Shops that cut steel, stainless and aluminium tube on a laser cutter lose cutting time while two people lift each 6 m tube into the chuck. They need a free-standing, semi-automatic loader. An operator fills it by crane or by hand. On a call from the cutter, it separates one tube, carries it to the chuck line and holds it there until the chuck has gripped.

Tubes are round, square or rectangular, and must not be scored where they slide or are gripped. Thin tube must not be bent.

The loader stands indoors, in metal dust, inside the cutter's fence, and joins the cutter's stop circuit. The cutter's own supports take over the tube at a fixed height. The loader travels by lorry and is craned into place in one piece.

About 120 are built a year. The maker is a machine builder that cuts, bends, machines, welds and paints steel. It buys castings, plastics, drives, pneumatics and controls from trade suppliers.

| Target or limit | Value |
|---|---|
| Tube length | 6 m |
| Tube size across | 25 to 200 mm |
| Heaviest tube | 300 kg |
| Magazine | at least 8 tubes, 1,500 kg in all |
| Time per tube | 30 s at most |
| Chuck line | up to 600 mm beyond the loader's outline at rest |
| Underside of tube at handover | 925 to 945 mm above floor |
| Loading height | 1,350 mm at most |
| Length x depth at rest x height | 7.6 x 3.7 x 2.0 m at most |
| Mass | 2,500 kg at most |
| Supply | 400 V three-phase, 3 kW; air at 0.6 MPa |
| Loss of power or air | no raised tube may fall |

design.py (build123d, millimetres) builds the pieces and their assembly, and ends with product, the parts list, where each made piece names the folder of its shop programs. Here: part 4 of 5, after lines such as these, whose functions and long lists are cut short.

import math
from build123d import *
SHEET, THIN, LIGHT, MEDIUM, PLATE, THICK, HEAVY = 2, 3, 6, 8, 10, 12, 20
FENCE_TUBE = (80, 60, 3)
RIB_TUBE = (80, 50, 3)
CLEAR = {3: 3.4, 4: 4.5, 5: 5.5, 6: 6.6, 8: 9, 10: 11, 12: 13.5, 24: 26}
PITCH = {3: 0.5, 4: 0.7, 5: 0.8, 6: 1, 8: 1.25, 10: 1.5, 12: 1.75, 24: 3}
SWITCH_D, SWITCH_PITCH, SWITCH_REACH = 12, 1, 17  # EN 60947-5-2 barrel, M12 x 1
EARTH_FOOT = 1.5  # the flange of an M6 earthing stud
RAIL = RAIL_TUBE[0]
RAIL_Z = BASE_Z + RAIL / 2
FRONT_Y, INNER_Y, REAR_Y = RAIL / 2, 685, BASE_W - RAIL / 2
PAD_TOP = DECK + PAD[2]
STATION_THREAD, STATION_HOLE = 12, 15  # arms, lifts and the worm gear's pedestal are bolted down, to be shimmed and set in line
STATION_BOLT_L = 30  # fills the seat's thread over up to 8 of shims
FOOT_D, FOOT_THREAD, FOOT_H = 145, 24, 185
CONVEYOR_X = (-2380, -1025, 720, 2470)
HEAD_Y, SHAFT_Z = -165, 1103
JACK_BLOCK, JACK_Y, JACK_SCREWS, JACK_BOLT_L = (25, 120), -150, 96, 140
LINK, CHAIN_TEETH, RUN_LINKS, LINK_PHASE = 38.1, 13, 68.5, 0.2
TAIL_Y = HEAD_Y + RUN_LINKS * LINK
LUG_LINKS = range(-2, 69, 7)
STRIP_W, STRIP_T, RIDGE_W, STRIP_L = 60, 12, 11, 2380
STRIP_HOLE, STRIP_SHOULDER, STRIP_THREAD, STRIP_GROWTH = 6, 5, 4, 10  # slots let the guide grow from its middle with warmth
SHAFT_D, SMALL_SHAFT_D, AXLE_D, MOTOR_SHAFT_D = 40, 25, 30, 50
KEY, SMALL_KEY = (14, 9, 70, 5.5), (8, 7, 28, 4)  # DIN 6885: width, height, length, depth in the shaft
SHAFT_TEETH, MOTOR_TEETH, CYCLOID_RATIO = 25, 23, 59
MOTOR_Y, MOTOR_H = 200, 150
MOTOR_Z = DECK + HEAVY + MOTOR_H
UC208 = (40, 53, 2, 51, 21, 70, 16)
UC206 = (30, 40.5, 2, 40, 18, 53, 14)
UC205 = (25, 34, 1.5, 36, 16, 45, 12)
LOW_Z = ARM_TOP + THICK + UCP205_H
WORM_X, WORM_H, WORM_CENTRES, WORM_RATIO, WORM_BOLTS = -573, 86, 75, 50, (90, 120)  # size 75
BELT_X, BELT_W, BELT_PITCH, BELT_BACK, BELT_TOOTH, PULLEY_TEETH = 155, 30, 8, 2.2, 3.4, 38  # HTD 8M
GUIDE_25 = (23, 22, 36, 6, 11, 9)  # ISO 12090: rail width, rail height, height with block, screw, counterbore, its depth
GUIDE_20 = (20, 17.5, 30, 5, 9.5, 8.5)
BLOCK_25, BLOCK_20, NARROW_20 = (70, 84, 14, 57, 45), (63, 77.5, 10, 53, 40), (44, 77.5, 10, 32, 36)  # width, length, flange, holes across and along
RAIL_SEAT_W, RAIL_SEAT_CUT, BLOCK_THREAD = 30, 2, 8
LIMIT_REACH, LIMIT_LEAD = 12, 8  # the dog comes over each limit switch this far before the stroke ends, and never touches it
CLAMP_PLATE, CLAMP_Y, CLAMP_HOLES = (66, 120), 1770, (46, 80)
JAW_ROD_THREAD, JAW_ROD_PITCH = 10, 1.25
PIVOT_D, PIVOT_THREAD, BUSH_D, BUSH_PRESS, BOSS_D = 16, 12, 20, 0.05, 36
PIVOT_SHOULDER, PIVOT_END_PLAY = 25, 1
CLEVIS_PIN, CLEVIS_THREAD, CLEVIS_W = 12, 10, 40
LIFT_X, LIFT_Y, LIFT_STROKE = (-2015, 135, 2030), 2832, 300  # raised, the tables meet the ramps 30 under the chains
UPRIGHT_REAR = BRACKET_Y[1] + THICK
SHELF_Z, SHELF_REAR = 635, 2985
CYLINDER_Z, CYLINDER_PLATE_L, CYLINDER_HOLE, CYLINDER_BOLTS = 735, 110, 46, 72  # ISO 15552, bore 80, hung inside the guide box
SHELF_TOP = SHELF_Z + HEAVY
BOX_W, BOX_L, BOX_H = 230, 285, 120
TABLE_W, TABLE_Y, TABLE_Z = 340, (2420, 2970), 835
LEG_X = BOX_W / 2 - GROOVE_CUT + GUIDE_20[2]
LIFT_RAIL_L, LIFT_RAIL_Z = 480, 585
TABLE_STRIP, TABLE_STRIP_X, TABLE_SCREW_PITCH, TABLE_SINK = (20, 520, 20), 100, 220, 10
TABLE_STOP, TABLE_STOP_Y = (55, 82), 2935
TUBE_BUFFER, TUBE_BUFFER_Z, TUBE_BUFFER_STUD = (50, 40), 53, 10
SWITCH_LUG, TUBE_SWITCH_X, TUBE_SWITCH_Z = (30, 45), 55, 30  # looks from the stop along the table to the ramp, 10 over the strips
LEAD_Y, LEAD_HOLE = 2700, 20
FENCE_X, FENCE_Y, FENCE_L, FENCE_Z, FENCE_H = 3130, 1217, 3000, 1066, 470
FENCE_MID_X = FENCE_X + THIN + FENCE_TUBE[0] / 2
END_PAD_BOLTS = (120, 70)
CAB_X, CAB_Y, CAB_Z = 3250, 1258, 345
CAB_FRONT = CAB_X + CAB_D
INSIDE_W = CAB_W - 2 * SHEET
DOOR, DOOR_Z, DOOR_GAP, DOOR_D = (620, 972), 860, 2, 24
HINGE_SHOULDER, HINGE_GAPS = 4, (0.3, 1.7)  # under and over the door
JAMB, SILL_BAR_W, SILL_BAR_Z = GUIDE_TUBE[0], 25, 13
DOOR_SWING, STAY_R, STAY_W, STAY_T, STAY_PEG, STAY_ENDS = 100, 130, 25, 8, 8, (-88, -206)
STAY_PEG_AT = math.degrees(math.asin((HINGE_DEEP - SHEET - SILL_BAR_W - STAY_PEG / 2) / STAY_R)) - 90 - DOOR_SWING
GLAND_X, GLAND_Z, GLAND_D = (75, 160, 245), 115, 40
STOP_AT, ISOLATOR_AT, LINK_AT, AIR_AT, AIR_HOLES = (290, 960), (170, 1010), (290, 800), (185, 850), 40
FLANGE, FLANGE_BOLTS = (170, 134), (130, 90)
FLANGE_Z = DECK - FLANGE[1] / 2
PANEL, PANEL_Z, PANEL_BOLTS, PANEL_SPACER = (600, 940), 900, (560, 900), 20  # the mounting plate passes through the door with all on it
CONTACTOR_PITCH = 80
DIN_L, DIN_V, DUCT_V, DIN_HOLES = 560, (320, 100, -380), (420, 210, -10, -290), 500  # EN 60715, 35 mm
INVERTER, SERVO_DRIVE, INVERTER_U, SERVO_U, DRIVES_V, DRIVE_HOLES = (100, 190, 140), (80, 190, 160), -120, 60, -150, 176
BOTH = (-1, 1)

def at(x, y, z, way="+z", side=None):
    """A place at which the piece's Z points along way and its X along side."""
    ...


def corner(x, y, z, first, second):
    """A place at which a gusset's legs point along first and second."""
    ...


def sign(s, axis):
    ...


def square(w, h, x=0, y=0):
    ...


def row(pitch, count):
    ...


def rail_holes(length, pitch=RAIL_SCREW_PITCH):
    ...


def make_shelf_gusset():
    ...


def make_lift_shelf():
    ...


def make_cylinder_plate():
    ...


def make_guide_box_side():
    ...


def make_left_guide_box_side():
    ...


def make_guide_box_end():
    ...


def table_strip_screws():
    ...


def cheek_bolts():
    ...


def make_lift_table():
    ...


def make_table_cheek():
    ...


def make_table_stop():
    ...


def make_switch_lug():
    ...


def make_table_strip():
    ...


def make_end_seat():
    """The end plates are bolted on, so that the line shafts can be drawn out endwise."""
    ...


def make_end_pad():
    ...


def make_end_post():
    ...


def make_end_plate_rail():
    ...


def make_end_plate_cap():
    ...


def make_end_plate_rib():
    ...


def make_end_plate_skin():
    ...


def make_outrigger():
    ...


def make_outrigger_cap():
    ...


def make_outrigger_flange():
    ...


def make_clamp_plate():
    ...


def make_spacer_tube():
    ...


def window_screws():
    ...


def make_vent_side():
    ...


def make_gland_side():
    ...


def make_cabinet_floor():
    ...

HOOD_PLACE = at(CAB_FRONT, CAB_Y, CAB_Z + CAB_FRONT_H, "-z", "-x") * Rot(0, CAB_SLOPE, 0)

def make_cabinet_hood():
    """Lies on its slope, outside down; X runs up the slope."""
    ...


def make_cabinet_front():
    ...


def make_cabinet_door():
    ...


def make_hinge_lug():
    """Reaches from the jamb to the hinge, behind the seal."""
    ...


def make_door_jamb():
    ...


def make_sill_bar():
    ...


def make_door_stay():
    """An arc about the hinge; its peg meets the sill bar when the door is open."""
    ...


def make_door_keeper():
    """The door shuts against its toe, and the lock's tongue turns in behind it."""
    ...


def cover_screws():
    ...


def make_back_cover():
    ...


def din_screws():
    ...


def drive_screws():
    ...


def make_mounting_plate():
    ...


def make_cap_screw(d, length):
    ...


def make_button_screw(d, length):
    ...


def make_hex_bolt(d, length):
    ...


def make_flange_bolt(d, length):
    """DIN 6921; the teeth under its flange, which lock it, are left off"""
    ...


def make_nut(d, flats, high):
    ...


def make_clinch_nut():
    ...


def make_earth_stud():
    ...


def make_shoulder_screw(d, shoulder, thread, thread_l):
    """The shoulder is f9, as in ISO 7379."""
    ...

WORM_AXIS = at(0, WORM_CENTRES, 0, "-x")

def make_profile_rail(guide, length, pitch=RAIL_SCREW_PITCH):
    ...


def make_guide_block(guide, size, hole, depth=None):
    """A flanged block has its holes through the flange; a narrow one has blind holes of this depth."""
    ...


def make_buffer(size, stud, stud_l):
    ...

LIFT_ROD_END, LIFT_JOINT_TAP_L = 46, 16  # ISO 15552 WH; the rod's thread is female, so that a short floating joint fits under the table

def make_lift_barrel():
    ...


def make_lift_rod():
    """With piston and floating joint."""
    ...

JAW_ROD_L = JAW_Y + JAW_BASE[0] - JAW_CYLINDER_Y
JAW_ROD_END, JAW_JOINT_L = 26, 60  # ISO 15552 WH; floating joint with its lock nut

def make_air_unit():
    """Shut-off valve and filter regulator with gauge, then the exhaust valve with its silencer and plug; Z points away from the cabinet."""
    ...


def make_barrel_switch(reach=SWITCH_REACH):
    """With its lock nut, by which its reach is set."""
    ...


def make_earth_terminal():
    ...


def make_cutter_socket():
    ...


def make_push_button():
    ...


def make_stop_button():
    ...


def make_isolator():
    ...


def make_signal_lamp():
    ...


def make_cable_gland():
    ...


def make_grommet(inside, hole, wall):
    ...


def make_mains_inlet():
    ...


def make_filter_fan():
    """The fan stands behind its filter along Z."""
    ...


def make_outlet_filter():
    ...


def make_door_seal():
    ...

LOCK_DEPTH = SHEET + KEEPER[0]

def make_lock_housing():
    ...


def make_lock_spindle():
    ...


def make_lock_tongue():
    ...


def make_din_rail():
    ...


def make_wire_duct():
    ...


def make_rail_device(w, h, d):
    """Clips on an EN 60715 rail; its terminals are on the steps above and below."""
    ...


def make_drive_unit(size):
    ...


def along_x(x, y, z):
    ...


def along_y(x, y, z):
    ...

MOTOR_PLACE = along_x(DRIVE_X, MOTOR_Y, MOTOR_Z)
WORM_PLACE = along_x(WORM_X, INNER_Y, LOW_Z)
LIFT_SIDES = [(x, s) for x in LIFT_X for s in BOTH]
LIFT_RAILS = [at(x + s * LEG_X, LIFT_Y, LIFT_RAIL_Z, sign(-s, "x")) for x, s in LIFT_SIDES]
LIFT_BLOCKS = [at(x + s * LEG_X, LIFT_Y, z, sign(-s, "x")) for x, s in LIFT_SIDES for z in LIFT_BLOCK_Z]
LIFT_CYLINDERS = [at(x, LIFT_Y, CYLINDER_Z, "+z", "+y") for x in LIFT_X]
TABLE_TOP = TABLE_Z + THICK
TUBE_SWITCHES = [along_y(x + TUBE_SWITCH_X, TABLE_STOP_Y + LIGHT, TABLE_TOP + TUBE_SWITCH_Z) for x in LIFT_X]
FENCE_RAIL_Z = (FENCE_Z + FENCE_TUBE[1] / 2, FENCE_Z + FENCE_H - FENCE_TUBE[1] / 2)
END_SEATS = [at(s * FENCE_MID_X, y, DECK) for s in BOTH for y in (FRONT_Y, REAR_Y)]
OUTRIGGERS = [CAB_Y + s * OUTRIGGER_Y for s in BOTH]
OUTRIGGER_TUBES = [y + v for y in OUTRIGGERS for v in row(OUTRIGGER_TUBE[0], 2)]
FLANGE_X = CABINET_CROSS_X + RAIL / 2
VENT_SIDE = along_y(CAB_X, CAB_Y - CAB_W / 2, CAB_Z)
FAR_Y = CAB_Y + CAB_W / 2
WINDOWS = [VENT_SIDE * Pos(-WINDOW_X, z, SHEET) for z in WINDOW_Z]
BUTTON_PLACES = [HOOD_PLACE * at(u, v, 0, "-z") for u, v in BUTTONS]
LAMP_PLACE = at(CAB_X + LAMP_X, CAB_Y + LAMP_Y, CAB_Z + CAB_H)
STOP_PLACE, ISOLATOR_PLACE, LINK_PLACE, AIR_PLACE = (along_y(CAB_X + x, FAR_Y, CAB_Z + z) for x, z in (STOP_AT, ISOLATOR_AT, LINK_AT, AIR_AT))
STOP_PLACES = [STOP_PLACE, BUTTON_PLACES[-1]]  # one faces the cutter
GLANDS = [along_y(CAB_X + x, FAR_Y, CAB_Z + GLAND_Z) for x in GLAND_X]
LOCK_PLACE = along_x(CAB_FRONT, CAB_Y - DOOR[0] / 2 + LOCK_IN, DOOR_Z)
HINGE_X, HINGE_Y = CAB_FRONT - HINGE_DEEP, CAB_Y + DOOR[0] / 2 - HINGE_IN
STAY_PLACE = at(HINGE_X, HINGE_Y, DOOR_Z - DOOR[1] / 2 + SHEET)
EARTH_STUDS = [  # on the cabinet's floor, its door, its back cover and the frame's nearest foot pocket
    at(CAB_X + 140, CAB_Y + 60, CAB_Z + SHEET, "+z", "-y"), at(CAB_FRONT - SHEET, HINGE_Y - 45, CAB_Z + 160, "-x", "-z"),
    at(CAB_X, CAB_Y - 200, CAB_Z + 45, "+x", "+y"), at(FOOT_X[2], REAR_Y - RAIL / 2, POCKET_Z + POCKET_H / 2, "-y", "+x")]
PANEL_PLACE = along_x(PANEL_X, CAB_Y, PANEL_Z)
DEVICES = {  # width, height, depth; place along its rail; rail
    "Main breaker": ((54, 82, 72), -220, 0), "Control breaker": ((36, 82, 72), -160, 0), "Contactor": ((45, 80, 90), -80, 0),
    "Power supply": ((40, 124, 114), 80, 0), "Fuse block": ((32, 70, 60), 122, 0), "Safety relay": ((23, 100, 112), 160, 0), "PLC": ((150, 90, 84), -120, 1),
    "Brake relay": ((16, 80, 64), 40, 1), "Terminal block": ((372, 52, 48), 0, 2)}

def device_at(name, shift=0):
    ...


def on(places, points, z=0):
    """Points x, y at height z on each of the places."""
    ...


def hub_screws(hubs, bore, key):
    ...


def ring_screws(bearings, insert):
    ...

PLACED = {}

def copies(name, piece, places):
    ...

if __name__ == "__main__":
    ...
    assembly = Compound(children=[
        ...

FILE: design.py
        *copies("Lift shelf", make_lift_shelf(), [at(x, LIFT_Y, SHELF_Z) for x in LIFT_X]),  # Lift shelf
        *copies("Shelf gusset", make_shelf_gusset(), [corner(x + s * (BOX_W - PLATE) / 2, UPRIGHT_REAR, SHELF_Z, "+y", "-z") for x, s in LIFT_SIDES]),  # Shelf gusset
        *copies("Guide box side", make_guide_box_side(), [at(x + BOX_W / 2 - PLATE, LIFT_Y, SHELF_TOP, "+x") for x in LIFT_X]),  # Guide box side
        *copies("Left guide box side", make_left_guide_box_side(), [at(x - BOX_W / 2 + PLATE, LIFT_Y, SHELF_TOP, "-x") for x in LIFT_X]),  # Left guide box side
        *copies("Guide box end", make_guide_box_end(), [along_y(x, UPRIGHT_REAR + v, SHELF_TOP + BOX_H / 2) for x in LIFT_X for v in (0, BOX_L - PLATE)]),  # Guide box end
        *copies("Cylinder plate", make_cylinder_plate(), [at(x, LIFT_Y, CYLINDER_Z) for x in LIFT_X]),  # Cylinder plate
        *copies("Lift block", make_guide_block(GUIDE_20, BLOCK_20, CLEAR[5]), LIFT_BLOCKS),  # Lift block
        *copies("Lift block screw", make_cap_screw(5, 20), [place * at(u, v, GUIDE_20[2] - BLOCK_20[2], "-z") for place in LIFT_BLOCKS for u, v in square(*BLOCK_20[3:])]),  # Lift block screw
        *copies("Lift barrel", make_lift_barrel(), LIFT_CYLINDERS),  # Lift barrel
        *copies("Lift rod", make_lift_rod(), LIFT_CYLINDERS),  # Lift rod
        *copies("Lift cylinder screw", make_cap_screw(10, 25), on(LIFT_CYLINDERS, square(CYLINDER_BOLTS, CYLINDER_BOLTS), THICK)),  # Lift cylinder screw
        *copies("Lift table", make_lift_table(), [at(x, sum(TABLE_Y) / 2, TABLE_Z) for x in LIFT_X]),  # Lift table
        *copies("Table cheek", make_table_cheek(), [along_x(x + s * (LEG_X + THICK / 2) - THICK / 2, LIFT_Y, TABLE_Z) for x, s in LIFT_SIDES]),  # Table cheek
        *copies("Cheek bolt", make_flange_bolt(6, 20), [at(x + u, y, TABLE_TOP) for x in LIFT_X for u, y in cheek_bolts()]),  # Cheek bolt
        *copies("Table stop", make_table_stop(), [along_y(x, TABLE_STOP_Y, TABLE_TOP + TABLE_STOP[1] / 2) for x in LIFT_X]),  # Table stop
        *copies("Tube buffer", make_buffer(TUBE_BUFFER, TUBE_BUFFER_STUD, 18), [at(x, TABLE_STOP_Y, TABLE_TOP + TUBE_BUFFER_Z, "-y") for x in LIFT_X]),  # Tube buffer
        *copies("Lift rail", make_profile_rail(GUIDE_20, LIFT_RAIL_L), LIFT_RAILS),  # Lift rail
        *copies("Lift rail screw", make_cap_screw(5, 20), on(LIFT_RAILS, [(0, v) for v in rail_holes(LIFT_RAIL_L)], GUIDE_20[1] - GUIDE_20[5])),  # Lift rail screw
        *copies("Table screw", make_cap_screw(12, 25), [at(x, LIFT_Y, TABLE_TOP) for x in LIFT_X]),  # Table screw
        *copies("Table strip", make_table_strip(), [at(x + s * TABLE_STRIP_X, sum(TABLE_Y) / 2, TABLE_TOP) for x, s in LIFT_SIDES]),  # Table strip
        *copies("Table strip screw", make_cap_screw(5, 20), [at(x + u, y, TABLE_TOP + TABLE_STRIP[2] - TABLE_SINK) for x in LIFT_X for u, y in table_strip_screws()]),  # Table strip screw
        *copies("Switch lug", make_switch_lug(), on(TUBE_SWITCHES, [(0, SWITCH_LUG[1] / 2 - TUBE_SWITCH_Z)], -LIGHT)),  # Switch lug
        *copies("Tube switch", make_barrel_switch(), TUBE_SWITCHES),  # Tube switch
        *copies("Lead bush", make_grommet(LEAD_HOLE - 6, LEAD_HOLE, HEAVY), [at(x, LEAD_Y, SHELF_TOP) for x in LIFT_X]),  # Lead bush
        *copies("End seat", make_end_seat(), END_SEATS),  # End seat
        *copies("End pad", make_end_pad(), on(END_SEATS, [(0, 0)], THICK)),  # End pad
        *copies("End pad bolt", make_hex_bolt(10, 20), on(END_SEATS, square(*END_PAD_BOLTS), THICK + PLATE)),  # End pad bolt
        *copies("End post", make_end_post(), [at(s * FENCE_MID_X, y + v, PAD_TOP + PLATE) for s in BOTH for y in (FRONT_Y, REAR_Y) for v in row(RIB_TUBE[1], 2)]),  # End post
        *copies("End plate rail", make_end_plate_rail(), [along_y(s * FENCE_MID_X, FENCE_Y - FENCE_L / 2 + THIN, z) for s in BOTH for z in FENCE_RAIL_Z]),  # End plate rail
        *copies("End plate cap", make_end_plate_cap(), [at(s * FENCE_MID_X, FENCE_Y + k * (FENCE_L / 2 - THIN), FENCE_Z + FENCE_H / 2, sign(k, "y")) for s in BOTH for k in BOTH]),  # End plate cap
        *copies("End plate rib", make_end_plate_rib(), [at(s * FENCE_MID_X, FENCE_Y + v, FENCE_Z + FENCE_TUBE[1]) for s in BOTH for v in row((FENCE_L - RIB_TUBE[1]) / 2 - THIN, 3)]),  # End plate rib
        *copies("End plate skin", make_end_plate_skin(), [at(s * FENCE_X, FENCE_Y, FENCE_Z + FENCE_H / 2, sign(s, "x")) for s in BOTH]),  # End plate skin
        *copies("Outrigger", make_outrigger(), [along_x(FLANGE_X + THICK, y, RAIL_Z) for y in OUTRIGGER_TUBES]),  # Outrigger
        *copies("Outrigger cap", make_outrigger_cap(), [along_x(CAB_FRONT - THIN, y, RAIL_Z) for y in OUTRIGGER_TUBES]),  # Outrigger cap
        *copies("Outrigger flange", make_outrigger_flange(), [along_x(FLANGE_X, y, FLANGE_Z) for y in OUTRIGGERS]),  # Outrigger flange
        *copies("Clamp plate", make_clamp_plate(), [at(FLANGE_X - RAIL, y, FLANGE_Z, "-x") for y in OUTRIGGERS]),  # Clamp plate
        *copies("Spacer tube", make_spacer_tube(), [along_x(FLANGE_X - RAIL, y + v, FLANGE_Z - FLANGE_BOLTS[1] / 2) for y in OUTRIGGERS for v in row(FLANGE_BOLTS[0], 2)]),  # Spacer tube
        *copies("Outrigger bolt", make_hex_bolt(12, 130), [along_x(FLANGE_X + THICK, v, z) for y in OUTRIGGERS for v, z in square(*FLANGE_BOLTS, y, FLANGE_Z)]),  # Outrigger bolt
        *copies("Cabinet floor", make_cabinet_floor(), [at(CAB_X, CAB_Y, CAB_Z)]),  # Cabinet floor
        *copies("Vent side", make_vent_side(), [VENT_SIDE]),  # Vent side
        *copies("Gland side", make_gland_side(), [at(CAB_X, FAR_Y, CAB_Z, "-y")]),  # Gland side
        *copies("Cabinet front", make_cabinet_front(), [at(CAB_FRONT, CAB_Y, CAB_Z, "-x")]),  # Cabinet front
        *copies("Cabinet hood", make_cabinet_hood(), [HOOD_PLACE]),  # Cabinet hood
        *copies("Door jamb", make_door_jamb(), [at(CAB_FRONT - SHEET - JAMB / 2, CAB_Y + s * (INSIDE_W - JAMB) / 2, CAB_Z + SHEET) for s in BOTH]),  # Door jamb
        *copies("Sill bar", make_sill_bar(), [at(CAB_FRONT - SHEET - SILL_BAR_W / 2, CAB_Y, CAB_Z + SILL_BAR_Z)]),  # Sill bar
        *copies("Door seal", make_door_seal(), [at(CAB_FRONT - SHEET, CAB_Y, DOOR_Z, "-x")]),  # Door seal
        *copies("Hinge lug", make_hinge_lug(), [at(HINGE_X, HINGE_Y, DOOR_Z + s * (DOOR[1] / 2 + gap + LIGHT / 2) - LIGHT / 2) for s, gap in zip(BOTH, HINGE_GAPS)]),  # Hinge lug
        *copies("Door keeper", make_door_keeper(), [at(CAB_FRONT - SHEET, CAB_Y - DOOR[0] / 2 - 5, DOOR_Z - LIGHT / 2, "+z", "-x")]),  # Door keeper
        *copies("Cabinet door", make_cabinet_door(), [at(CAB_FRONT, CAB_Y, DOOR_Z, "-x")]),  # Cabinet door
        *copies("Hinge pin", make_shoulder_screw(8, HINGE_SHOULDER, 6, 9), [at(HINGE_X, HINGE_Y, DOOR_Z + s * (DOOR[1] / 2 + gap - HINGE_SHOULDER), sign(-s, "z")) for s, gap in zip(BOTH, HINGE_GAPS)]),  # Hinge pin
        *copies("Door stay", make_door_stay(), [STAY_PLACE]),  # Door stay
        *copies("Stay peg", make_hex_bolt(STAY_PEG, 25), [STAY_PLACE * Rot(0, 0, STAY_PEG_AT) * Pos(STAY_R, 0, STAY_T)]),  # Stay peg
        *copies("Lock housing", make_lock_housing(), [LOCK_PLACE]),  # Lock housing
        *copies("Lock spindle", make_lock_spindle(), [LOCK_PLACE]),  # Lock spindle
        *copies("Lock tongue", make_lock_tongue(), on([LOCK_PLACE], [(0, 0)], -LOCK_DEPTH - 4)),  # Lock tongue
        *copies("Lock screw", make_button_screw(6, 10), [LOCK_PLACE * at(0, 0, -LOCK_DEPTH - 4, "-z")]),  # Lock screw
        *copies("Push button", make_push_button(), BUTTON_PLACES[:-1]),  # Push button
        *copies("Stop button", make_stop_button(), STOP_PLACES),  # Stop button
        *copies("Isolator", make_isolator(), [ISOLATOR_PLACE]),  # Isolator
        *copies("Signal lamp", make_signal_lamp(), [LAMP_PLACE]),  # Signal lamp
        *copies("Cutter socket", make_cutter_socket(), [LINK_PLACE]),  # Cutter socket
        *copies("Panel nut", make_nut(22, 27, 5), on(BUTTON_PLACES + [STOP_PLACE, ISOLATOR_PLACE, LINK_PLACE, LAMP_PLACE, LOCK_PLACE], [(0, 0)], -SHEET - 5)),  # Panel nut
        *copies("Mains inlet", make_mains_inlet(), GLANDS[2:]),  # Mains inlet
        *copies("Cable gland", make_cable_gland(), GLANDS[:2]),  # Cable gland
        *copies("Gland nut", make_nut(GLAND_D, 50, 7), on(GLANDS, [(0, 0)], -SHEET - 7)),  # Gland nut
        *copies("Filter fan", make_filter_fan(), WINDOWS[:1]),  # Filter fan
        *copies("Outlet filter", make_outlet_filter(), WINDOWS[1:]),  # Outlet filter
        *copies("Fan screw", make_button_screw(3, 10), [place * at(u, v, -SHEET, "-z") for place in WINDOWS for u, v in window_screws()]),  # Fan screw
        *copies("Air unit", make_air_unit(), [AIR_PLACE]),  # Air unit
        *copies("Air unit screw", make_cap_screw(5, 10), [AIR_PLACE * at(u, 0, -SHEET, "-z") for u in row(AIR_HOLES, 2)]),  # Air unit screw
        *copies("Back cover", make_back_cover(), [at(CAB_X, CAB_Y, CAB_Z, "-x")]),  # Back cover
        *copies("Clinch nut", make_clinch_nut(), [along_x(CAB_X + SHEET, CAB_Y + u, CAB_Z + z) for u, z in cover_screws()] + [PANEL_PLACE * at(u, v, -THIN, "-z") for u, v in din_screws() + drive_screws()]),  # Clinch nut
        *copies("Cover screw", make_button_screw(4, 8), [at(CAB_X - SHEET, CAB_Y + u, CAB_Z + z, "-x") for u, z in cover_screws()]),  # Cover screw
        *copies("Earth stud", make_earth_stud(), EARTH_STUDS),  # Earth stud
        *copies("Earth terminal", make_earth_terminal(), on(EARTH_STUDS, [(0, 0)], EARTH_FOOT)),  # Earth terminal
        *copies("Earth nut", make_nut(6, 10, 5.2), on(EARTH_STUDS, [(0, 0)], EARTH_FOOT + 0.8)),  # Earth nut
        *copies("Panel spacer", make_nut(6, 13, PANEL_SPACER), on([PANEL_PLACE], square(*PANEL_BOLTS), -THIN - PANEL_SPACER)),  # Panel spacer
        *copies("Mounting plate", make_mounting_plate(), on([PANEL_PLACE], [(0, 0)], -THIN)),  # Mounting plate
        *copies("Panel screw", make_button_screw(6, 10), on([PANEL_PLACE], square(*PANEL_BOLTS)) + [at(CAB_X - SHEET, y, z, "-x") for y, z in square(*PANEL_BOLTS, CAB_Y, PANEL_Z)]),  # Panel screw
        *copies("DIN rail", make_din_rail(), on([PANEL_PLACE], [(0, v) for v in DIN_V])),  # DIN rail
        *copies("Wire duct", make_wire_duct(), on([PANEL_PLACE], [(0, v) for v in DUCT_V])),  # Wire duct
        *copies("Plate screw", make_button_screw(4, 8), [PANEL_PLACE * Pos(u, v, 1 if v in DIN_V else 1.5) for u, v in din_screws()] + on([PANEL_PLACE], drive_screws(), 3)),  # Plate screw
        *copies("Inverter", make_drive_unit(INVERTER), on([PANEL_PLACE], [(INVERTER_U, DRIVES_V)])),  # Inverter
        *copies("Servo drive", make_drive_unit(SERVO_DRIVE), on([PANEL_PLACE], [(SERVO_U, DRIVES_V)])),  # Servo drive
        *copies("Main breaker", make_rail_device(*DEVICES["Main breaker"][0]), [device_at("Main breaker")]),  # Main breaker
        *copies("Control breaker", make_rail_device(*DEVICES["Control breaker"][0]), [device_at("Control breaker")]),  # Control breaker
        *copies("Contactor", make_rail_device(*DEVICES["Contactor"][0]), [device_at("Contactor"), device_at("Contactor", CONTACTOR_PITCH)]),  # Contactor
        *copies("Power supply", make_rail_device(*DEVICES["Power supply"][0]), [device_at("Power supply")]),  # Power supply
        *copies("Fuse block", make_rail_device(*DEVICES["Fuse block"][0]), [device_at("Fuse block")]),  # Fuse block
        *copies("Safety relay", make_rail_device(*DEVICES["Safety relay"][0]), [device_at("Safety relay")]),  # Safety relay
        *copies("PLC", make_rail_device(*DEVICES["PLC"][0]), [device_at("PLC")]),  # PLC
        *copies("Brake relay", make_rail_device(*DEVICES["Brake relay"][0]), [device_at("Brake relay")]),  # Brake relay
        *copies("Terminal block", make_rail_device(*DEVICES["Terminal block"][0]), [device_at("Terminal block")]),  # Terminal block
    ])

    STEEL, PAINT, BLACK, BRIGHT = "mild steel S235", "#454547 paint", "#262628 paint", "polished steel"
    INDEX_UNIT = "gear motor 400 V 1.5 kW 1440 rpm with 24 V spring brake and cycloidal reducer 59:1"
    TRANSFER_UNIT = "servo motor 400 V 1 kW 3000 rpm with encoder and worm reducer size 75, 50:1"
    LIFT_UNIT = "air cylinder ISO 15552 80 x 300 with female rod thread, pilot check valves on both ports, reed switches and short floating joint"
    JAW_UNIT = f"air cylinder ISO 15552 32 x 450 with rod extended by {JAW_ROD_L - JAW_JOINT_L - JAW_ROD_END}, foot mounts, stroke sensor and floating joint"
    FINGER_UNIT = "round air cylinder 63 x 100 with end lock 2140 N, rear eye, clevis and reed switches"

    def made(material, finish):
        return {"material": material, "finish": finish}

    def standard(name, finish="blackened steel"):
        return {"bought": name, "finish": finish}

    def bought(name, finish, grams, threads=(), material="steel"):
        return {"bought": name, "finish": finish, "material": material, "grams": grams, **({"threads": threads} if threads else {})}

    def male(d, start, end, pitch=None):
        return [{"male": True, "d": d, "pitch": pitch or PITCH[d], "from": [0, 0, start], "to": [0, 0, end]}]

    def flange_bolt(d, length, grams):
        return bought(f"serrated flange bolt DIN 6921 M{d}x{length}, 10.9", "blackened steel", grams, male(d, 0, -length))

    def barrel_switch(kind, reach=SWITCH_REACH):
        return bought(f"{kind} switch M12x1, 24 V PNP", "nickel", 30, male(SWITCH_D, 0, -reach, SWITCH_PITCH))

    def tapped(d, mouths, depth, pitch=None):
        return [{"male": False, "d": d, "pitch": pitch or PITCH[d], "from": list(m.position), "to": list((m * Pos(0, 0, -depth)).position)} for m in mouths]

    pieces = {
        "Front rail": made(STEEL, PAINT),
        "Left rear rail": made(STEEL, PAINT),
        "Right rear rail": made(STEEL, PAINT),
        "Inner rail": made(STEEL, PAINT),
        "Rail cap": made(STEEL, PAINT),
        "End cross member": made(STEEL, PAINT),
        "Cabinet cross member": made(STEEL, PAINT),
        "Long cross member": made(STEEL, PAINT),
        "Short cross member": made(STEEL, PAINT),
        "Post stub": made(STEEL, PAINT),
        "Short sling beam": made(STEEL, PAINT),
        "Long sling beam": made(STEEL, PAINT),
        "Sling pad": made(STEEL, PAINT),
        "Cable guide": made(STEEL, PAINT),
        "Pocket top": made(STEEL, PAINT),
        "Pocket cheek": made(STEEL, PAINT),
        "Pocket back": made(STEEL, PAINT),
        "Pocket floor": made(STEEL, PAINT),
        "Foot sleeve": made(STEEL, PAINT),
        "Levelling foot": bought("levelling mount M24, pad 145", BLACK, 3200, male(FOOT_THREAD, FOOT_H, 60)),
        "Foot lock nut": standard("ISO4035 M24"),
        "Grommet": bought("cable grommet for a hole of 32", "black rubber", 5, material="rubber"),
        "Post pad": made(STEEL, PAINT),
        "Conveyor post": made(STEEL, PAINT),
        "Post cap": made(STEEL, PAINT),
        "Conveyor beam": made(STEEL, PAINT),
        "Post gusset": made(STEEL, PAINT),
        "Head plate": made(STEEL, PAINT),
        "Tail plate": made(STEEL, PAINT),
        "Ramp strip": made("acetal (POM)", "#454547 plastic"),
        "Edge strip": made("acetal (POM)", "#454547 plastic"),
        "Head strip": made("acetal (POM)", "#454547 plastic"),
        "Tail strip": made("acetal (POM)", "#454547 plastic"),
        "Edge screw": standard("ISO4762 M4x12"),
        "Jack block": made(STEEL, PAINT),
        "Jack block screw": standard("ISO4762 M8x35"),
        "Chain guide": made("HDPE", "black plastic"),
        "Guide screw": bought("shoulder screw 5 x 12, M4", "blackened steel", 5, male(STRIP_THREAD, -STRIP_T, -STRIP_T - 8)),
        "Head bearing": bought("flange bearing FYTB 40 TF", BLACK, 1300),
        "Head bearing ring": bought("flange bearing FYTB 40 TF", BLACK, 500, tapped(6, ring_screws([Location()], UC208), 6)),
        "Head bearing bolt": flange_bolt(12, 30, 48),
        "Tail bearing": bought("flange bearing UCF206", BLACK, 880),
        "Tail bearing ring": bought("flange bearing UCF206", BLACK, 220, tapped(6, ring_screws([Location()], UC206), 6)),
        "Bearing plate": made(STEEL, "blackened steel"),
        "Nut plate": made(STEEL, "blackened steel"),
        "Tail bearing bolt": standard("ISO4017 M10x45"),
        "Jack bolt": standard(f"ISO4017 M12x{JACK_BOLT_L}"),
        "Jack nut": standard("ISO4032 M12"),
        "Idler axle": made("steel C45", "blackened steel"),
        "Tail sprocket": bought("sprocket C2060, 13 working teeth, hardened, bore 30", BLACK, 2300, tapped(8, hub_screws([Location()], AXLE_D, SMALL_KEY), 12)),
        "Short line shaft": made("steel C45", BRIGHT),
        "Long line shaft": made("steel C45", BRIGHT),
        "Line shaft joint": bought("universal joint DIN 808, bore 40", BRIGHT, 6500),
        "Line shaft pin": bought("spring pin ISO 8752 12 x 70", "blackened steel", 39, material="spring steel"),
        "Head sprocket": bought("sprocket C2060, 13 working teeth, hardened, bore 65", BLACK, 2200),
        "Shaft sprocket": bought("sprocket 12A, 25 teeth, hardened, bore 65", BLACK, 2800),
        "Sprocket bush": bought("keyless locking bush 40 x 65, self-centring clamp, 1100 N m", "blackened steel", 500),
        "Motor sprocket": bought("sprocket 12A, 23 teeth, hardened, bore 50", BLACK, 2650, tapped(8, hub_screws([Location()], MOTOR_SHAFT_D, KEY), 12)),
        "Motor key": bought("parallel key DIN 6885 A 14x9x70", "steel", 66),
        "Axle key": bought("parallel key DIN 6885 A 8x7x28", "steel", 12),
        "Hub set screw": standard("ISO4026 M8x12"),
        "Ring set screw": standard("ISO4026 M6x6"),
        "Carrying chain": bought("roller chain C2060H with K1 ears, 150 links with connecting link", "#2c2c2e paint", 11000),
        "Lug": made("acetal (POM)", "#3a3a3c plastic"),
        "Lug screw": bought("flanged button screw ISO 7380-2 M5x25, 10.9", "blackened steel", 5, male(5, 0, -25)),
        "Lug nut": standard("ISO7040 M5"),
        "Lug switch": barrel_switch("50 mm diffuse optical"),
        "Motor bed": made(STEEL, PAINT),
        "Motor jack bar": made(STEEL, PAINT),
        "Motor jack screw": standard("ISO4026 M10x45"),
        "Reducer housing": bought(INDEX_UNIT, BLACK, 19000),
        "Reducer pin ring": bought(INDEX_UNIT, BLACK, 5500),
        "Reducer output": bought(INDEX_UNIT, "steel", 7600),
        "Cycloid disc": bought(INDEX_UNIT, "steel", 2000),
        "Reducer eccentric": bought(INDEX_UNIT, "steel", 500),
        "Index motor stator": bought(INDEX_UNIT, BLACK, 13000),
        "Index motor rotor": bought(INDEX_UNIT, "steel", 5500),
        "Index motor brake": bought(INDEX_UNIT, BLACK, 3200),
        "Fan cowl": bought(INDEX_UNIT, BLACK, 700),
        "Motor bolt": flange_bolt(12, 30, 48),
        "Drive chain": bought("roller chain 12A, 96 links with connecting link", "#2c2c2e paint", 2750),
        "Pedestal plate": made(STEEL, PAINT),
        "Pedestal gusset": made(STEEL, PAINT),
        "Pedestal foot": made(STEEL, PAINT),
        "Pedestal bolt": flange_bolt(STATION_THREAD, STATION_BOLT_L, 48),
        "Pedestal post": made(STEEL, PAINT),
        "Drive post": made(STEEL, PAINT),
        "Pedestal spacer": made(STEEL, PAINT),
        "Pedestal cap": made(STEEL, PAINT),
        "Drive plate": made(STEEL, PAINT),
        "Arm tube": made(STEEL, PAINT),
        "Arm spacer": made(STEEL, PAINT),
        "Arm cap": made(STEEL, PAINT),
        "Arm deck": made(STEEL, PAINT),
        "Bearing pad": made(STEEL, PAINT),
        "Buffer block": made(STEEL, PAINT),
        "Buffer": bought("elastomer damper 32 x 32, 23 J over 16 mm, stud M6", "black rubber", 22, male(6, 0, -12), "rubber"),
        "Tension pad": made(STEEL, PAINT),
        "Drag chain tray": made(STEEL, PAINT),
        "Tray rib": made(STEEL, PAINT),
        "Worm housing": bought(TRANSFER_UNIT, BLACK, 5500, tapped(8, [at(v, -WORM_H, u, "-y") for u, v in square(*WORM_BOLTS)], 18)),
        "Worm wheel": bought(TRANSFER_UNIT, "steel", 4000),
        "Worm": bought(TRANSFER_UNIT, "steel", 900),
        "Servo stator": bought(TRANSFER_UNIT, BLACK, 3300),
        "Servo rotor": bought(TRANSFER_UNIT, "steel", 1500),
        "Servo encoder": bought(TRANSFER_UNIT, BLACK, 400),
        "Worm drive bolt": standard("ISO4017 M8x25"),
        "Pillow block": bought("pillow block bearing UCP205", "zinc steel", 650),
        "Pillow block ring": bought("pillow block bearing UCP205", BRIGHT, 150, tapped(6, ring_screws([Location()], UC205), 6)),
        "Pillow block bolt": flange_bolt(10, 30, 31),
        "Left transfer shaft": made("steel C45", BRIGHT),
        "Right transfer shaft": made("steel C45", BRIGHT),
        "Transfer shaft joint": bought("universal joint DIN 808, bore 25", BRIGHT, 1300),
        "Double shaft joint": bought("double universal joint DIN 808, bore 25", BRIGHT, 1700),
        "Transfer shaft pin": bought("spring pin ISO 8752 8 x 50", "blackened steel", 12, material="spring steel"),
        "Belt pulley": bought("timing pulley HTD 8M, 38 teeth, bore 50", BLACK, 1650),
        "Pulley bush": bought("keyless locking bush 25 x 50, self-centring clamp, 400 N m", "blackened steel", 330),
        "Tension plate": made(STEEL, PAINT),
        "Tension bolt": flange_bolt(8, 20, 16),
        "Idler pin": made("steel C45", "steel"),
        "Idler pin bolt": standard("ISO4017 M12x25"),
        "Belt idler": made("aluminium 6061-T6", "#58585a anodised aluminium"),
        "Idler bearing inner": standard("BEARING 6004", "zinc steel"),
        "Idler bearing outer": standard("BEARING 6004", "zinc steel"),
        "Idler spacer": made("steel C45", "steel"),
        "Idler washer": bought("large washer ISO 7093 M8", "zinc steel", 6),
        "Idler screw": standard("ISO4762 M8x16"),
        "Toothed belt": bought("open-ended timing belt HTD 8M-30, steel cords, 2880 long", "black rubber", 480, material="rubber"),
        "Slide block": bought("linear guide block HGW25CC, sealed", "steel", 590, tapped(BLOCK_THREAD, on([Location()], square(*BLOCK_25[3:]), GUIDE_25[2]), BLOCK_25[2])),
        "Slide block screw": standard("ISO4762 M8x20"),
        "Limit switch": barrel_switch("8 mm inductive proximity", LIMIT_REACH),
        "Valve block": bought("valve terminal with IO-Link class B node and 16 inputs, three 5/3 exhaust-centre solenoid valves 24 V 1 W, proportional regulator, flow controls and silencers", "#2c2c2e paint", 1900, material="aluminium 6061-T6"),
        "Valve screw": standard("ISO4762 M5x40"),
        "Slide tube": made(STEEL, PAINT),
        "Slide cap": made(STEEL, PAINT),
        "Belt bracket": made(STEEL, PAINT),
        "Drag chain bracket": made(STEEL, PAINT),
        "Drag chain rib": made(STEEL, PAINT),
        "Pivot boss": made(STEEL, PAINT),
        "Stop dog": made(STEEL, PAINT),
        "Rail seat": made(STEEL, PAINT),
        "Slide rail": bought("profile rail HGR25 x 1440", "steel", 4600),
        "Slide rail screw": standard("ISO4762 M6x25"),
        "Belt clamp": bought("toothed clamp plate for belt 8M-30", "aluminium", 170, tapped(6, on([Location()], square(*CLAMP_HOLES)), PLATE), "aluminium 6061-T6"),
        "Belt clamp bolt": flange_bolt(6, 16, 7),
        "Wear strip": made("acetal (POM)", "white plastic"),
        "Wear strip screw": standard("ISO4762 M5x12"),
        "Drag chain": bought("cable drag chain 25 x 38, R55", "black plastic", 900, material="PA6-GF30"),
        "Drag chain anchor": bought("cable drag chain 25 x 38, R55", "black plastic", 40, material="PA6-GF30"),
        "Drag chain screw": standard("ISO4762 M5x12"),
        "Jaw rail": bought("profile rail HGR20 x 540", "steel", 1190),
        "Jaw rail screw": standard("ISO4762 M5x16"),
        "Jaw block": bought("linear guide block HGH20CA, sealed", "steel", 300, tapped(5, on([Location()], square(*NARROW_20[3:]), GUIDE_20[2]), 6)),
        "Jaw": made(STEEL, "zinc steel"),
        "Jaw screw": standard("ISO4762 M5x25"),
        "Jaw barrel": bought(JAW_UNIT, "aluminium", 1500, material="aluminium 6063-T6"),
        "Jaw rod": bought(JAW_UNIT, "chrome", 750, male(JAW_ROD_THREAD, JAW_ROD_L, JAW_ROD_L + 14, JAW_ROD_PITCH)),
        "Cylinder spacer": made(STEEL, "zinc steel"),
        "Jaw cylinder screw": standard("ISO4762 M6x20"),
        "Finger": made(STEEL, "zinc steel"),
        "Finger bush": bought("sintered bronze bush ISO 2795 16x20x20", "bronze", 16, material="sintered bronze"),
        "Pivot screw": bought("shoulder screw ISO 7379 16 x 25, M12", "blackened steel", 90, male(PIVOT_THREAD, -PIVOT_SHOULDER, -PIVOT_SHOULDER - 18)),
        "Finger barrel": bought(FINGER_UNIT, "aluminium", 1200, material="aluminium 6063-T6"),
        "Finger rod": bought(FINGER_UNIT, "chrome", 1100),
        "Clevis screw": bought("shoulder screw ISO 7379 12 x 40, M10", "blackened steel", 60, male(CLEVIS_THREAD, -CLEVIS_W, -CLEVIS_W - 16)),
        "Clevis nut": standard("ISO7040 M10"),
        "Grip pad": made("acetal (POM)", "white plastic"),
        "Grip pad screw": standard("ISO4762 M5x16"),
        "Lift base": made(STEEL, PAINT),
        "Lift foot": made(STEEL, PAINT),
        "Lift bolt": flange_bolt(STATION_THREAD, STATION_BOLT_L, 48),
        "Lift upright": made(STEEL, PAINT),
        "Lift gusset": made(STEEL, PAINT),
        "Lift knee": made(STEEL, PAINT),
        "Lift shelf": made(STEEL, PAINT),
        "Shelf gusset": made(STEEL, PAINT),
        "Guide box side": made(STEEL, PAINT),
        "Left guide box side": made(STEEL, PAINT),
        "Guide box end": made(STEEL, PAINT),
        "Cylinder plate": made(STEEL, PAINT),
        "Lift block": bought("linear guide block HGW20CC, sealed", "steel", 400),
        "Lift block screw": standard("ISO4762 M5x20"),
        "Lift barrel": bought(LIFT_UNIT, "aluminium", 3900, tapped(10, on([Location()], square(CYLINDER_BOLTS, CYLINDER_BOLTS)), 18), "aluminium 6063-T6"),
        "Lift rod": bought(LIFT_UNIT, "chrome", 2600, tapped(12, [at(0, 0, TABLE_Z - CYLINDER_Z)], LIFT_JOINT_TAP_L)),
        "Lift cylinder screw": standard("ISO4762 M10x25"),
        "Lift table": made(STEEL, PAINT),
        "Table cheek": made(STEEL, PAINT),
        "Cheek bolt": flange_bolt(6, 20, 8),
        "Table stop": made(STEEL, PAINT),
        "Tube buffer": bought("cellular polyurethane buffer 50 x 40, 21 J over 22 mm, stud M10", "black rubber", 75, male(TUBE_BUFFER_STUD, 0, -18), "rubber"),
        "Lift rail": bought("profile rail HGR20 x 480", "steel", 1060),
        "Lift rail screw": standard("ISO4762 M5x20"),
        "Table screw": standard("ISO4762 M12x25"),
        "Table strip": made("acetal (POM)", "white plastic"),
        "Table strip screw": standard("ISO4762 M5x20"),
        "Switch lug": made(STEEL, PAINT),
        "Tube switch": barrel_switch("450 mm background-suppressing laser"),
        "Lead bush": bought("long cable grommet for a hole of 20", "black rubber", 5, material="rubber"),
        "End seat": made(STEEL, PAINT),
        "End pad": made(STEEL, PAINT),
        "End pad bolt": standard("ISO4017 M10x20"),
        "End post": made(STEEL, PAINT),
        "End plate rail": made(STEEL, PAINT),
        "End plate cap": made(STEEL, PAINT),
        "End plate rib": made(STEEL, PAINT),
        "End plate skin": made(STEEL, PAINT),
        "Outrigger": made(STEEL, PAINT),
        "Outrigger cap": made(STEEL, PAINT),
        "Outrigger flange": made(STEEL, PAINT),
        "Clamp plate": made(STEEL, PAINT),
        "Spacer tube": made(STEEL, "zinc steel"),
        "Outrigger bolt": standard("ISO4017 M12x130"),
        "Cabinet floor": made("steel DC01", PAINT),
        "Vent side": made("steel DC01", PAINT),
        "Gland side": made("steel DC01", PAINT),
        "Cabinet front": made("steel DC01", PAINT),
        "Cabinet hood": made("steel DC01", PAINT),
        "Door jamb": made(STEEL, PAINT),
        "Sill bar": made(STEEL, PAINT),
        "Door seal": bought("self-adhesive lip seal 10 x 6, 3.2 m", "black rubber", 150, material="rubber EPDM"),
        "Hinge lug": made(STEEL, PAINT),
        "Door keeper": made(STEEL, PAINT),
        "Cabinet door": made("steel DC01", PAINT),
        "Hinge pin": bought("shoulder screw 8 x 4, M6", "zinc steel", 9, male(6, -HINGE_SHOULDER, -HINGE_SHOULDER - 9)),
        "Door stay": made(STEEL, PAINT),
        "Stay peg": standard("ISO4017 M8x25"),
        "Lock housing": bought("quarter-turn cabinet lock with detent", "black plastic", 60, male(22, 0, -20, 1), "zinc"),
        "Lock spindle": bought("quarter-turn cabinet lock with detent", "black plastic", 20, tapped(6, [at(0, 0, -LOCK_DEPTH - 4, "-z")], 12), "zinc"),
        "Lock tongue": bought("cam for a quarter-turn lock, 40 long", "zinc steel", 25),
        "Lock screw": standard("ISO7380 M6x10"),
        "Push button": bought("flush push button 22 mm, 24 V", "black plastic", 25, male(22, 0, -20, 1), "PA6"),
        "Stop button": bought("emergency stop button 22 mm, two opening contacts", "red plastic", 60, male(22, 0, -20, 1), "PA6"),
        "Isolator": bought("lockable isolator switch 400 V 20 A, three poles", "black plastic", 150, male(22, 0, -20, 1), "PA6"),
        "Signal lamp": bought("three-colour LED signal lamp 24 V 2 W", "white plastic", 220, male(22, 0, -20, 1), "PC"),
        "Cutter socket": bought("panel socket 24 V, twelve poles, keyed, M22", "nickel", 45, male(22, 0, -20, 1), "zinc"),
        "Panel nut": bought("panel nut M22x1", "black plastic", 4, tapped(22, [at(0, 0, 5)], 5, 1), "PA6"),
        "Mains inlet": bought("panel inlet 400 V 16 A, five poles, keyed, M40", "black plastic", 90, male(GLAND_D, 0, -14, 1.5), "PA6"),
        "Cable gland": bought("cable gland M40 with multiple insert", "black plastic", 50, male(GLAND_D, 0, -14, 1.5), "PA6"),
        "Gland nut": bought("lock nut M40x1.5", "black plastic", 10, tapped(GLAND_D, [at(0, 0, 7)], 7, 1.5), "PA6"),
        "Filter fan": bought("filter fan 24 V 6 W with guard", "#151515 plastic", 550, tapped(3, [at(u, v, 0, "-z") for u, v in window_screws()], 10), "ABS V0"),
        "Outlet filter": bought("outlet filter with grille, 204 x 204", "#151515 plastic", 250, tapped(3, [at(u, v, 0, "-z") for u, v in window_screws()], 10), "ABS V0"),
        "Fan screw": standard("ISO7380 M3x10"),
        "Air unit": bought("air service unit G3/8: shut-off valve, filter regulator with gauge, monitored two-channel exhaust valve 24 V 4 W with soft start, pressure switch", "aluminium", 2000, tapped(5, [at(u, 0, 0, "-z") for u in row(AIR_HOLES, 2)], 10), "aluminium A380"),
        "Air unit screw": standard("ISO4762 M5x10"),
        "Back cover": made("steel DC01", PAINT),
        "Clinch nut": standard("CLINCH M4"),
        "Cover screw": standard("ISO7380 M4x8"),
        "Earth stud": bought("flanged earthing weld stud M6 x 12", "steel", 4, male(6, 12, EARTH_FOOT), STEEL),
        "Earth terminal": bought("ring terminal M6 for 6 mm2", "tin", 2, material="copper"),
        "Earth nut": standard("ISO4032 M6"),

        "Panel spacer": bought("hexagon spacer M6 x 20, tapped through", "zinc steel", 18, tapped(6, [at(0, 0, PANEL_SPACER)], PANEL_SPACER)),
        "Mounting plate": made("galvanised steel DX51D", "zinc steel"),
        "Panel screw": standard("ISO7380 M6x10"),
        "DIN rail": bought("top-hat rail EN 60715 35 x 7.5", "zinc steel", 180),
        "Wire duct": bought("slotted wire duct 40 x 50", "grey plastic", 160, material="PVC"),
        "Plate screw": standard("ISO7380 M4x8"),
        "Inverter": bought("frequency inverter 400 V 1.5 kW, 4.2 A, 6.3 A peak", "dark grey plastic", 1500, material="PC-ABS V0"),
        "Servo drive": bought("servo drive 400 V 1 kW, 3.5 A, 10 A peak", "dark grey plastic", 1700, material="PC-ABS V0"),
        "Main breaker": bought("circuit breaker 400 V C16, three poles, rail clip", "white plastic", 340, material="PA6-GF30 V0"),
        "Control breaker": bought("circuit breaker 400 V C4, two poles, rail clip", "white plastic", 230, material="PA6-GF30 V0"),
        "Contactor": bought("contactor 400 V 18 A, coil 24 V, rail clip", "grey plastic", 480, material="PA6-GF30 V0"),
        "Power supply": bought("power supply 400 V to 24 V 5 A, rail clip", "aluminium", 650, material="PC-ABS V0"),
        "Fuse block": bought("fuse terminals 24 V, 4 x 2 A, rail clip", "grey plastic", 80, material="PA6-GF30 V0"),
        "Safety relay": bought("two-channel safety relay 24 V, four safety contacts, rail clip", "yellow plastic", 190, material="PC V0"),
        "PLC": bought("PLC 24 V, 36 inputs, 24 outputs, four IO-Link ports, rail clip", "dark grey plastic", 600, material="PC-ABS V0"),
        "Brake relay": bought("interface relay 24 V 6 A, rail clip", "grey plastic", 60, material="PA6-GF30 V0"),
        "Terminal block": bought("row of 60 terminals with earth terminals, rail clip", "grey plastic", 560, material="PA6-GF30 V0"),
    }
    for name, piece in pieces.items():
        if "bought" not in piece:
            piece["folder"] = name.lower().replace(" ", "_")

    # Each copy's name and box, so that copies can be picked by where they stand
    BOXES = {}
    for name, (box, places) in PLACED.items():
        for k, place in enumerate(places, 1):
            ends = [tuple((place * Pos(p)).position) for p in (box.min, box.max)]
            BOXES[f"{name}-{k}"] = ([min(v) for v in zip(*ends)], [max(v) for v in zip(*ends)])

    def every(*names):
        return [f"{name}-{k}" for name in names for k in range(1, len(PLACED[name][1]) + 1)]

    def near(x, *names, reach=500, axis=0):
        return [c for c in every(*names) if abs(BOXES[c][0][axis] + BOXES[c][1][axis] - 2 * x) < 2 * reach]

    def about(y, z, *names):
        return [c for c in near(y, *names, reach=60, axis=1) if c in near(z, *names, reach=60, axis=2)]

    def joined(how, name, *others):
        """Each copy of name with each copy of the others that it shares a face with."""
        def meets(a, b):
            shared = sorted(min(BOXES[a][1][i], BOXES[b][1][i]) - max(BOXES[a][0][i], BOXES[b][0][i]) for i in range(3))
            return shared[0] > -0.01 and shared[1] > 1
        return [[a, b, how] for a in every(name) for b in every(*others) if meets(a, b)]

    # MIG fillet and butt welds; the end plates' skins are stitched, and the last seam on each closed tube is left short as its vent.
    # The seams and corners of the cabinet and its door are welded tight, and the back cover is bedded in sealant.
    # Screws in moving parts, set screws, shoulder screws and studs of buffers are set with medium threadlocker, which the joins leave out
    REAR = ("Left rear rail", "Right rear rail")
    RAILS = ("Front rail", "Inner rail", *REAR)
    CROSS = ("End cross member", "Long cross member", "Short cross member")
    BOX_SIDES = ("Guide box side", "Left guide box side")
    WELDS = {
        "End cross member": RAILS, "Cabinet cross member": RAILS, "Long cross member": RAILS, "Short cross member": RAILS, "Rail cap": RAILS, "Post stub": CROSS,
        "Short sling beam": CROSS, "Long sling beam": CROSS, "Sling pad": ("Short cross member", "Short sling beam", "Long sling beam"),
        "Cable guide": RAILS, "Pocket top": RAILS, "Pocket cheek": ("Pocket top", "Pocket floor"), "Pocket back": ("Pocket top", "Pocket floor"),
        "Foot sleeve": ("Pocket floor",), "Post pad": ("Front rail", "Post stub", "Long cross member", "End cross member"),
        "Conveyor post": ("Post pad", "Post cap", "Conveyor beam"), "Post gusset": ("Conveyor post", "Conveyor beam"),
        "Head plate": ("Conveyor beam",), "Tail plate": ("Conveyor beam",), "Motor bed": ("Front rail", "Short cross member"), "Motor jack bar": ("Motor bed", "Front rail"),
        "Pedestal plate": (*RAILS, "Pedestal gusset"), "Pedestal gusset": RAILS, "Pedestal foot": ("Pedestal post", "Drive post"),
        "Pedestal spacer": ("Pedestal post", "Drive post", "Pedestal cap"), "Drive plate": ("Drive post",),
        "Arm tube": ("Pedestal post", "Arm spacer", "Arm cap", "Arm deck", "Tension pad", "Drag chain tray", "Tray rib"), "Arm spacer": ("Arm cap",), "Tray rib": ("Drag chain tray",),
        "Arm deck": ("Bearing pad", "Buffer block"), "Slide tube": ("Slide cap", "Belt bracket", "Drag chain bracket", "Pivot boss", "Stop dog", "Rail seat"),
        "Drag chain rib": ("Drag chain bracket",), "Lift base": (*REAR, "Lift knee"), "Lift knee": REAR, "Lift foot": ("Lift upright", "Lift gusset"),
        "Lift upright": ("Lift gusset", "Lift shelf", "Shelf gusset"), "Lift shelf": ("Shelf gusset", *BOX_SIDES, "Guide box end"),
        "Guide box end": BOX_SIDES, "Cylinder plate": BOX_SIDES, "Lift table": ("Table stop", "Switch lug"), "End seat": RAILS, "End pad": ("End post",),
        "End plate rail": ("End post", "End plate cap", "End plate rib", "End plate skin"), "End plate rib": ("End plate skin",),
        "Outrigger": ("Outrigger cap", "Outrigger flange", "Cabinet floor"), "Cabinet floor": ("Vent side", "Gland side", "Cabinet front"),
        "Cabinet front": ("Vent side", "Gland side", "Door jamb", "Sill bar"),
        "Door jamb": ("Vent side", "Gland side", "Cabinet floor", "Sill bar", "Door keeper", "Hinge lug")}
    joins = [join for name, others in WELDS.items() for join in joined("weld", name, *others)]
    joins += [[*every("Front rail"), "weld"], [*every(*REAR), "weld"]]
    joins += [["Cabinet hood-1", copy, "weld"] for copy in every("Vent side", "Gland side", "Cabinet front")]
    joins += [["Door stay-1", "Cabinet door-1", "weld"]]
    joins += [[stud, copy, "weld"] for stud, copy in zip(every("Earth stud"), every("Cabinet floor", "Cabinet door", "Back cover") + every("Pocket back")[-1:])]
    joins += joined("press", "Line shaft pin", "Short line shaft", "Long line shaft")
    joins += joined("press", "Transfer shaft pin", "Left transfer shaft", "Right transfer shaft", "Worm wheel")
    joins += joined("clamp", "Sprocket bush", "Short line shaft", "Long line shaft", "Head sprocket", "Shaft sprocket")
    joins += joined("clamp", "Pulley bush", "Left transfer shaft", "Right transfer shaft", "Belt pulley")
    joins += [["Door seal-1", "Cabinet front-1", "glue"]]
    joins += joined("press", "Idler bearing outer", "Belt idler") + joined("press", "Finger bush", "Finger")
    joins += joined("press", "Clinch nut", "Vent side", "Gland side", "Mounting plate")
    joins += [join for name in DEVICES for join in joined("snap", name, "DIN rail")]

    HUB = ("Motor key", "Axle key", "Hub set screw", "Ring set screw")
    SLIDE = ("Slide tube", "Slide cap", "Belt bracket", "Drag chain bracket", "Drag chain rib", "Pivot boss", "Slide rail", "Slide rail screw", "Rail seat", "Stop dog",
             "Cylinder spacer", "Belt clamp", "Belt clamp bolt", "Wear strip", "Wear strip screw", "Drag chain", "Jaw rail", "Jaw rail screw", "Jaw barrel", "Jaw cylinder screw", "Pivot screw")
    TABLE = ("Lift rod", "Lift table", "Table cheek", "Cheek bolt", "Table stop", "Tube buffer", "Lift rail", "Lift rail screw", "Table screw", "Table strip", "Table strip screw", "Switch lug", "Tube switch")
    LOCK_NUT = every("Panel nut")[-1]
    BELT_FEED = PULLEY_TEETH * BELT_PITCH / 360  # mm a degree
    POCKET = LUG_LINKS.step * 360 / CHAIN_TEETH  # degrees of the line shaft from lug to lug
    SLIDES = ("transfer left", "transfer", "transfer right")

    def hinge(name, on_body, place, axis=(-1, 0, 0), **more):
        return {"name": name, "type": "hinge", "on": on_body, "moves": name, "at": list(place), "axis": list(axis), **more}

    def slide(name, on_body, place, axis, span):
        return {"name": name, "type": "slide", "on": on_body, "moves": name, "at": list(place), "axis": list(axis), "range": list(span)}

    bodies = {
        "frame": ["Front rail-1"],
        "index": every("Short line shaft", "Long line shaft", "Line shaft joint", "Line shaft pin", "Head sprocket", "Shaft sprocket", "Sprocket bush", "Head bearing ring") + about(HEAD_Y, SHAFT_Z, *HUB),
        "reducer output": every("Reducer output", "Cycloid disc", "Motor sprocket") + about(MOTOR_Y, MOTOR_Z, *HUB),
        "index rotor": every("Index motor rotor", "Reducer eccentric"),
        "transfer shaft": every("Worm wheel", "Left transfer shaft", "Right transfer shaft", "Transfer shaft joint", "Double shaft joint", "Transfer shaft pin", "Belt pulley", "Pulley bush", "Pillow block ring") + about(INNER_Y, LOW_Z, *HUB),
        "servo rotor": every("Servo rotor", "Worm"),
        "door": every("Cabinet door", "Door stay", "Stay peg", "Lock housing") + [LOCK_NUT, "Earth stud-2", "Earth terminal-2", "Earth nut-2"],
        "lock": every("Lock spindle", "Lock tongue", "Lock screw")}
    joints = [
        hinge("index", "frame", (CONVEYOR_X[1], HEAD_Y, SHAFT_Z)),
        hinge("reducer output", "frame", MOTOR_PLACE.position), hinge("index rotor", "frame", MOTOR_PLACE.position),
        hinge("transfer shaft", "frame", WORM_PLACE.position), hinge("servo rotor", "frame", (WORM_PLACE * WORM_AXIS).position, (0, 1, 0)),
        hinge("door", "frame", (HINGE_X, HINGE_Y, DOOR_Z), (0, 0, 1), range=[0, DOOR_SWING], after={"lock": 90}, holds_by="hand"),
        hinge("lock", "door", LOCK_PLACE.position, range=[0, 90], holds_by=["Lock housing-1", "Lock spindle-1"])]
    stops = [{"joint": "door", "at": 0, "between": ["Cabinet door-1", "Door keeper-1"]}, {"joint": "door", "at": DOOR_SWING, "between": ["Stay peg-1", "Sill bar-1"]}]
    couples = [
        {"follows": "reducer output", "drive": "index", "between": ["Motor sprocket-1", "Shaft sprocket-1"], "belt": "Drive chain-1"},
        {"follows": "index rotor", "drive": "reducer output", "ratio": -CYCLOID_RATIO, "between": ["Reducer eccentric-1", "Cycloid disc-1"], "unit": True},
        {"follows": "transfer shaft", "drive": "transfer", "ratio": 1 / BELT_FEED, "between": ["Belt pulley-2", "Belt clamp-2"], "belt": "Toothed belt-2"},
        {"follows": "servo rotor", "drive": "transfer shaft", "ratio": WORM_RATIO, "between": ["Worm-1", "Worm wheel-1"], "unit": True}]
    drives = [
        # 9.9 N m x 59 x 25 / 23 x 0.85; the inverter gives 1.5 times that for a minute
        # The full magazine takes about 240 N m; once it is under way the inverter trips at 350, so a snagged chain pulls 4.4 kN at most
        {"joint": "index", "by": ["Index motor stator-1", "Index motor rotor-1"], "rated": 540, "peak": 800, "speed": 108, "brake": True},
        # 3.2 N m x 50 x 0.65 on pulleys of 48.4 radius, for all three slides; the servo drive is set to twice that at most
        {"joint": "transfer", "by": ["Servo stator-1", "Servo rotor-1"], "rated": 2100, "peak": 4200, "speed": 300}]
    loops, tools = [], []
    for n, x in enumerate(CONVEYOR_X, 1):
        bodies[f"idler {n}"] = near(x, "Idler axle", "Tail sprocket", "Tail bearing ring") + [c for c in about(TAIL_Y, SHAFT_Z, *HUB) if c in near(x, *HUB)]
        joints.append(hinge(f"idler {n}", "frame", (x, TAIL_Y, SHAFT_Z)))
        couples.append({"follows": f"idler {n}", "drive": "index", "between": [f"Tail sprocket-{n}", f"Head sprocket-{n}"], "belt": f"Carrying chain-{n}"})
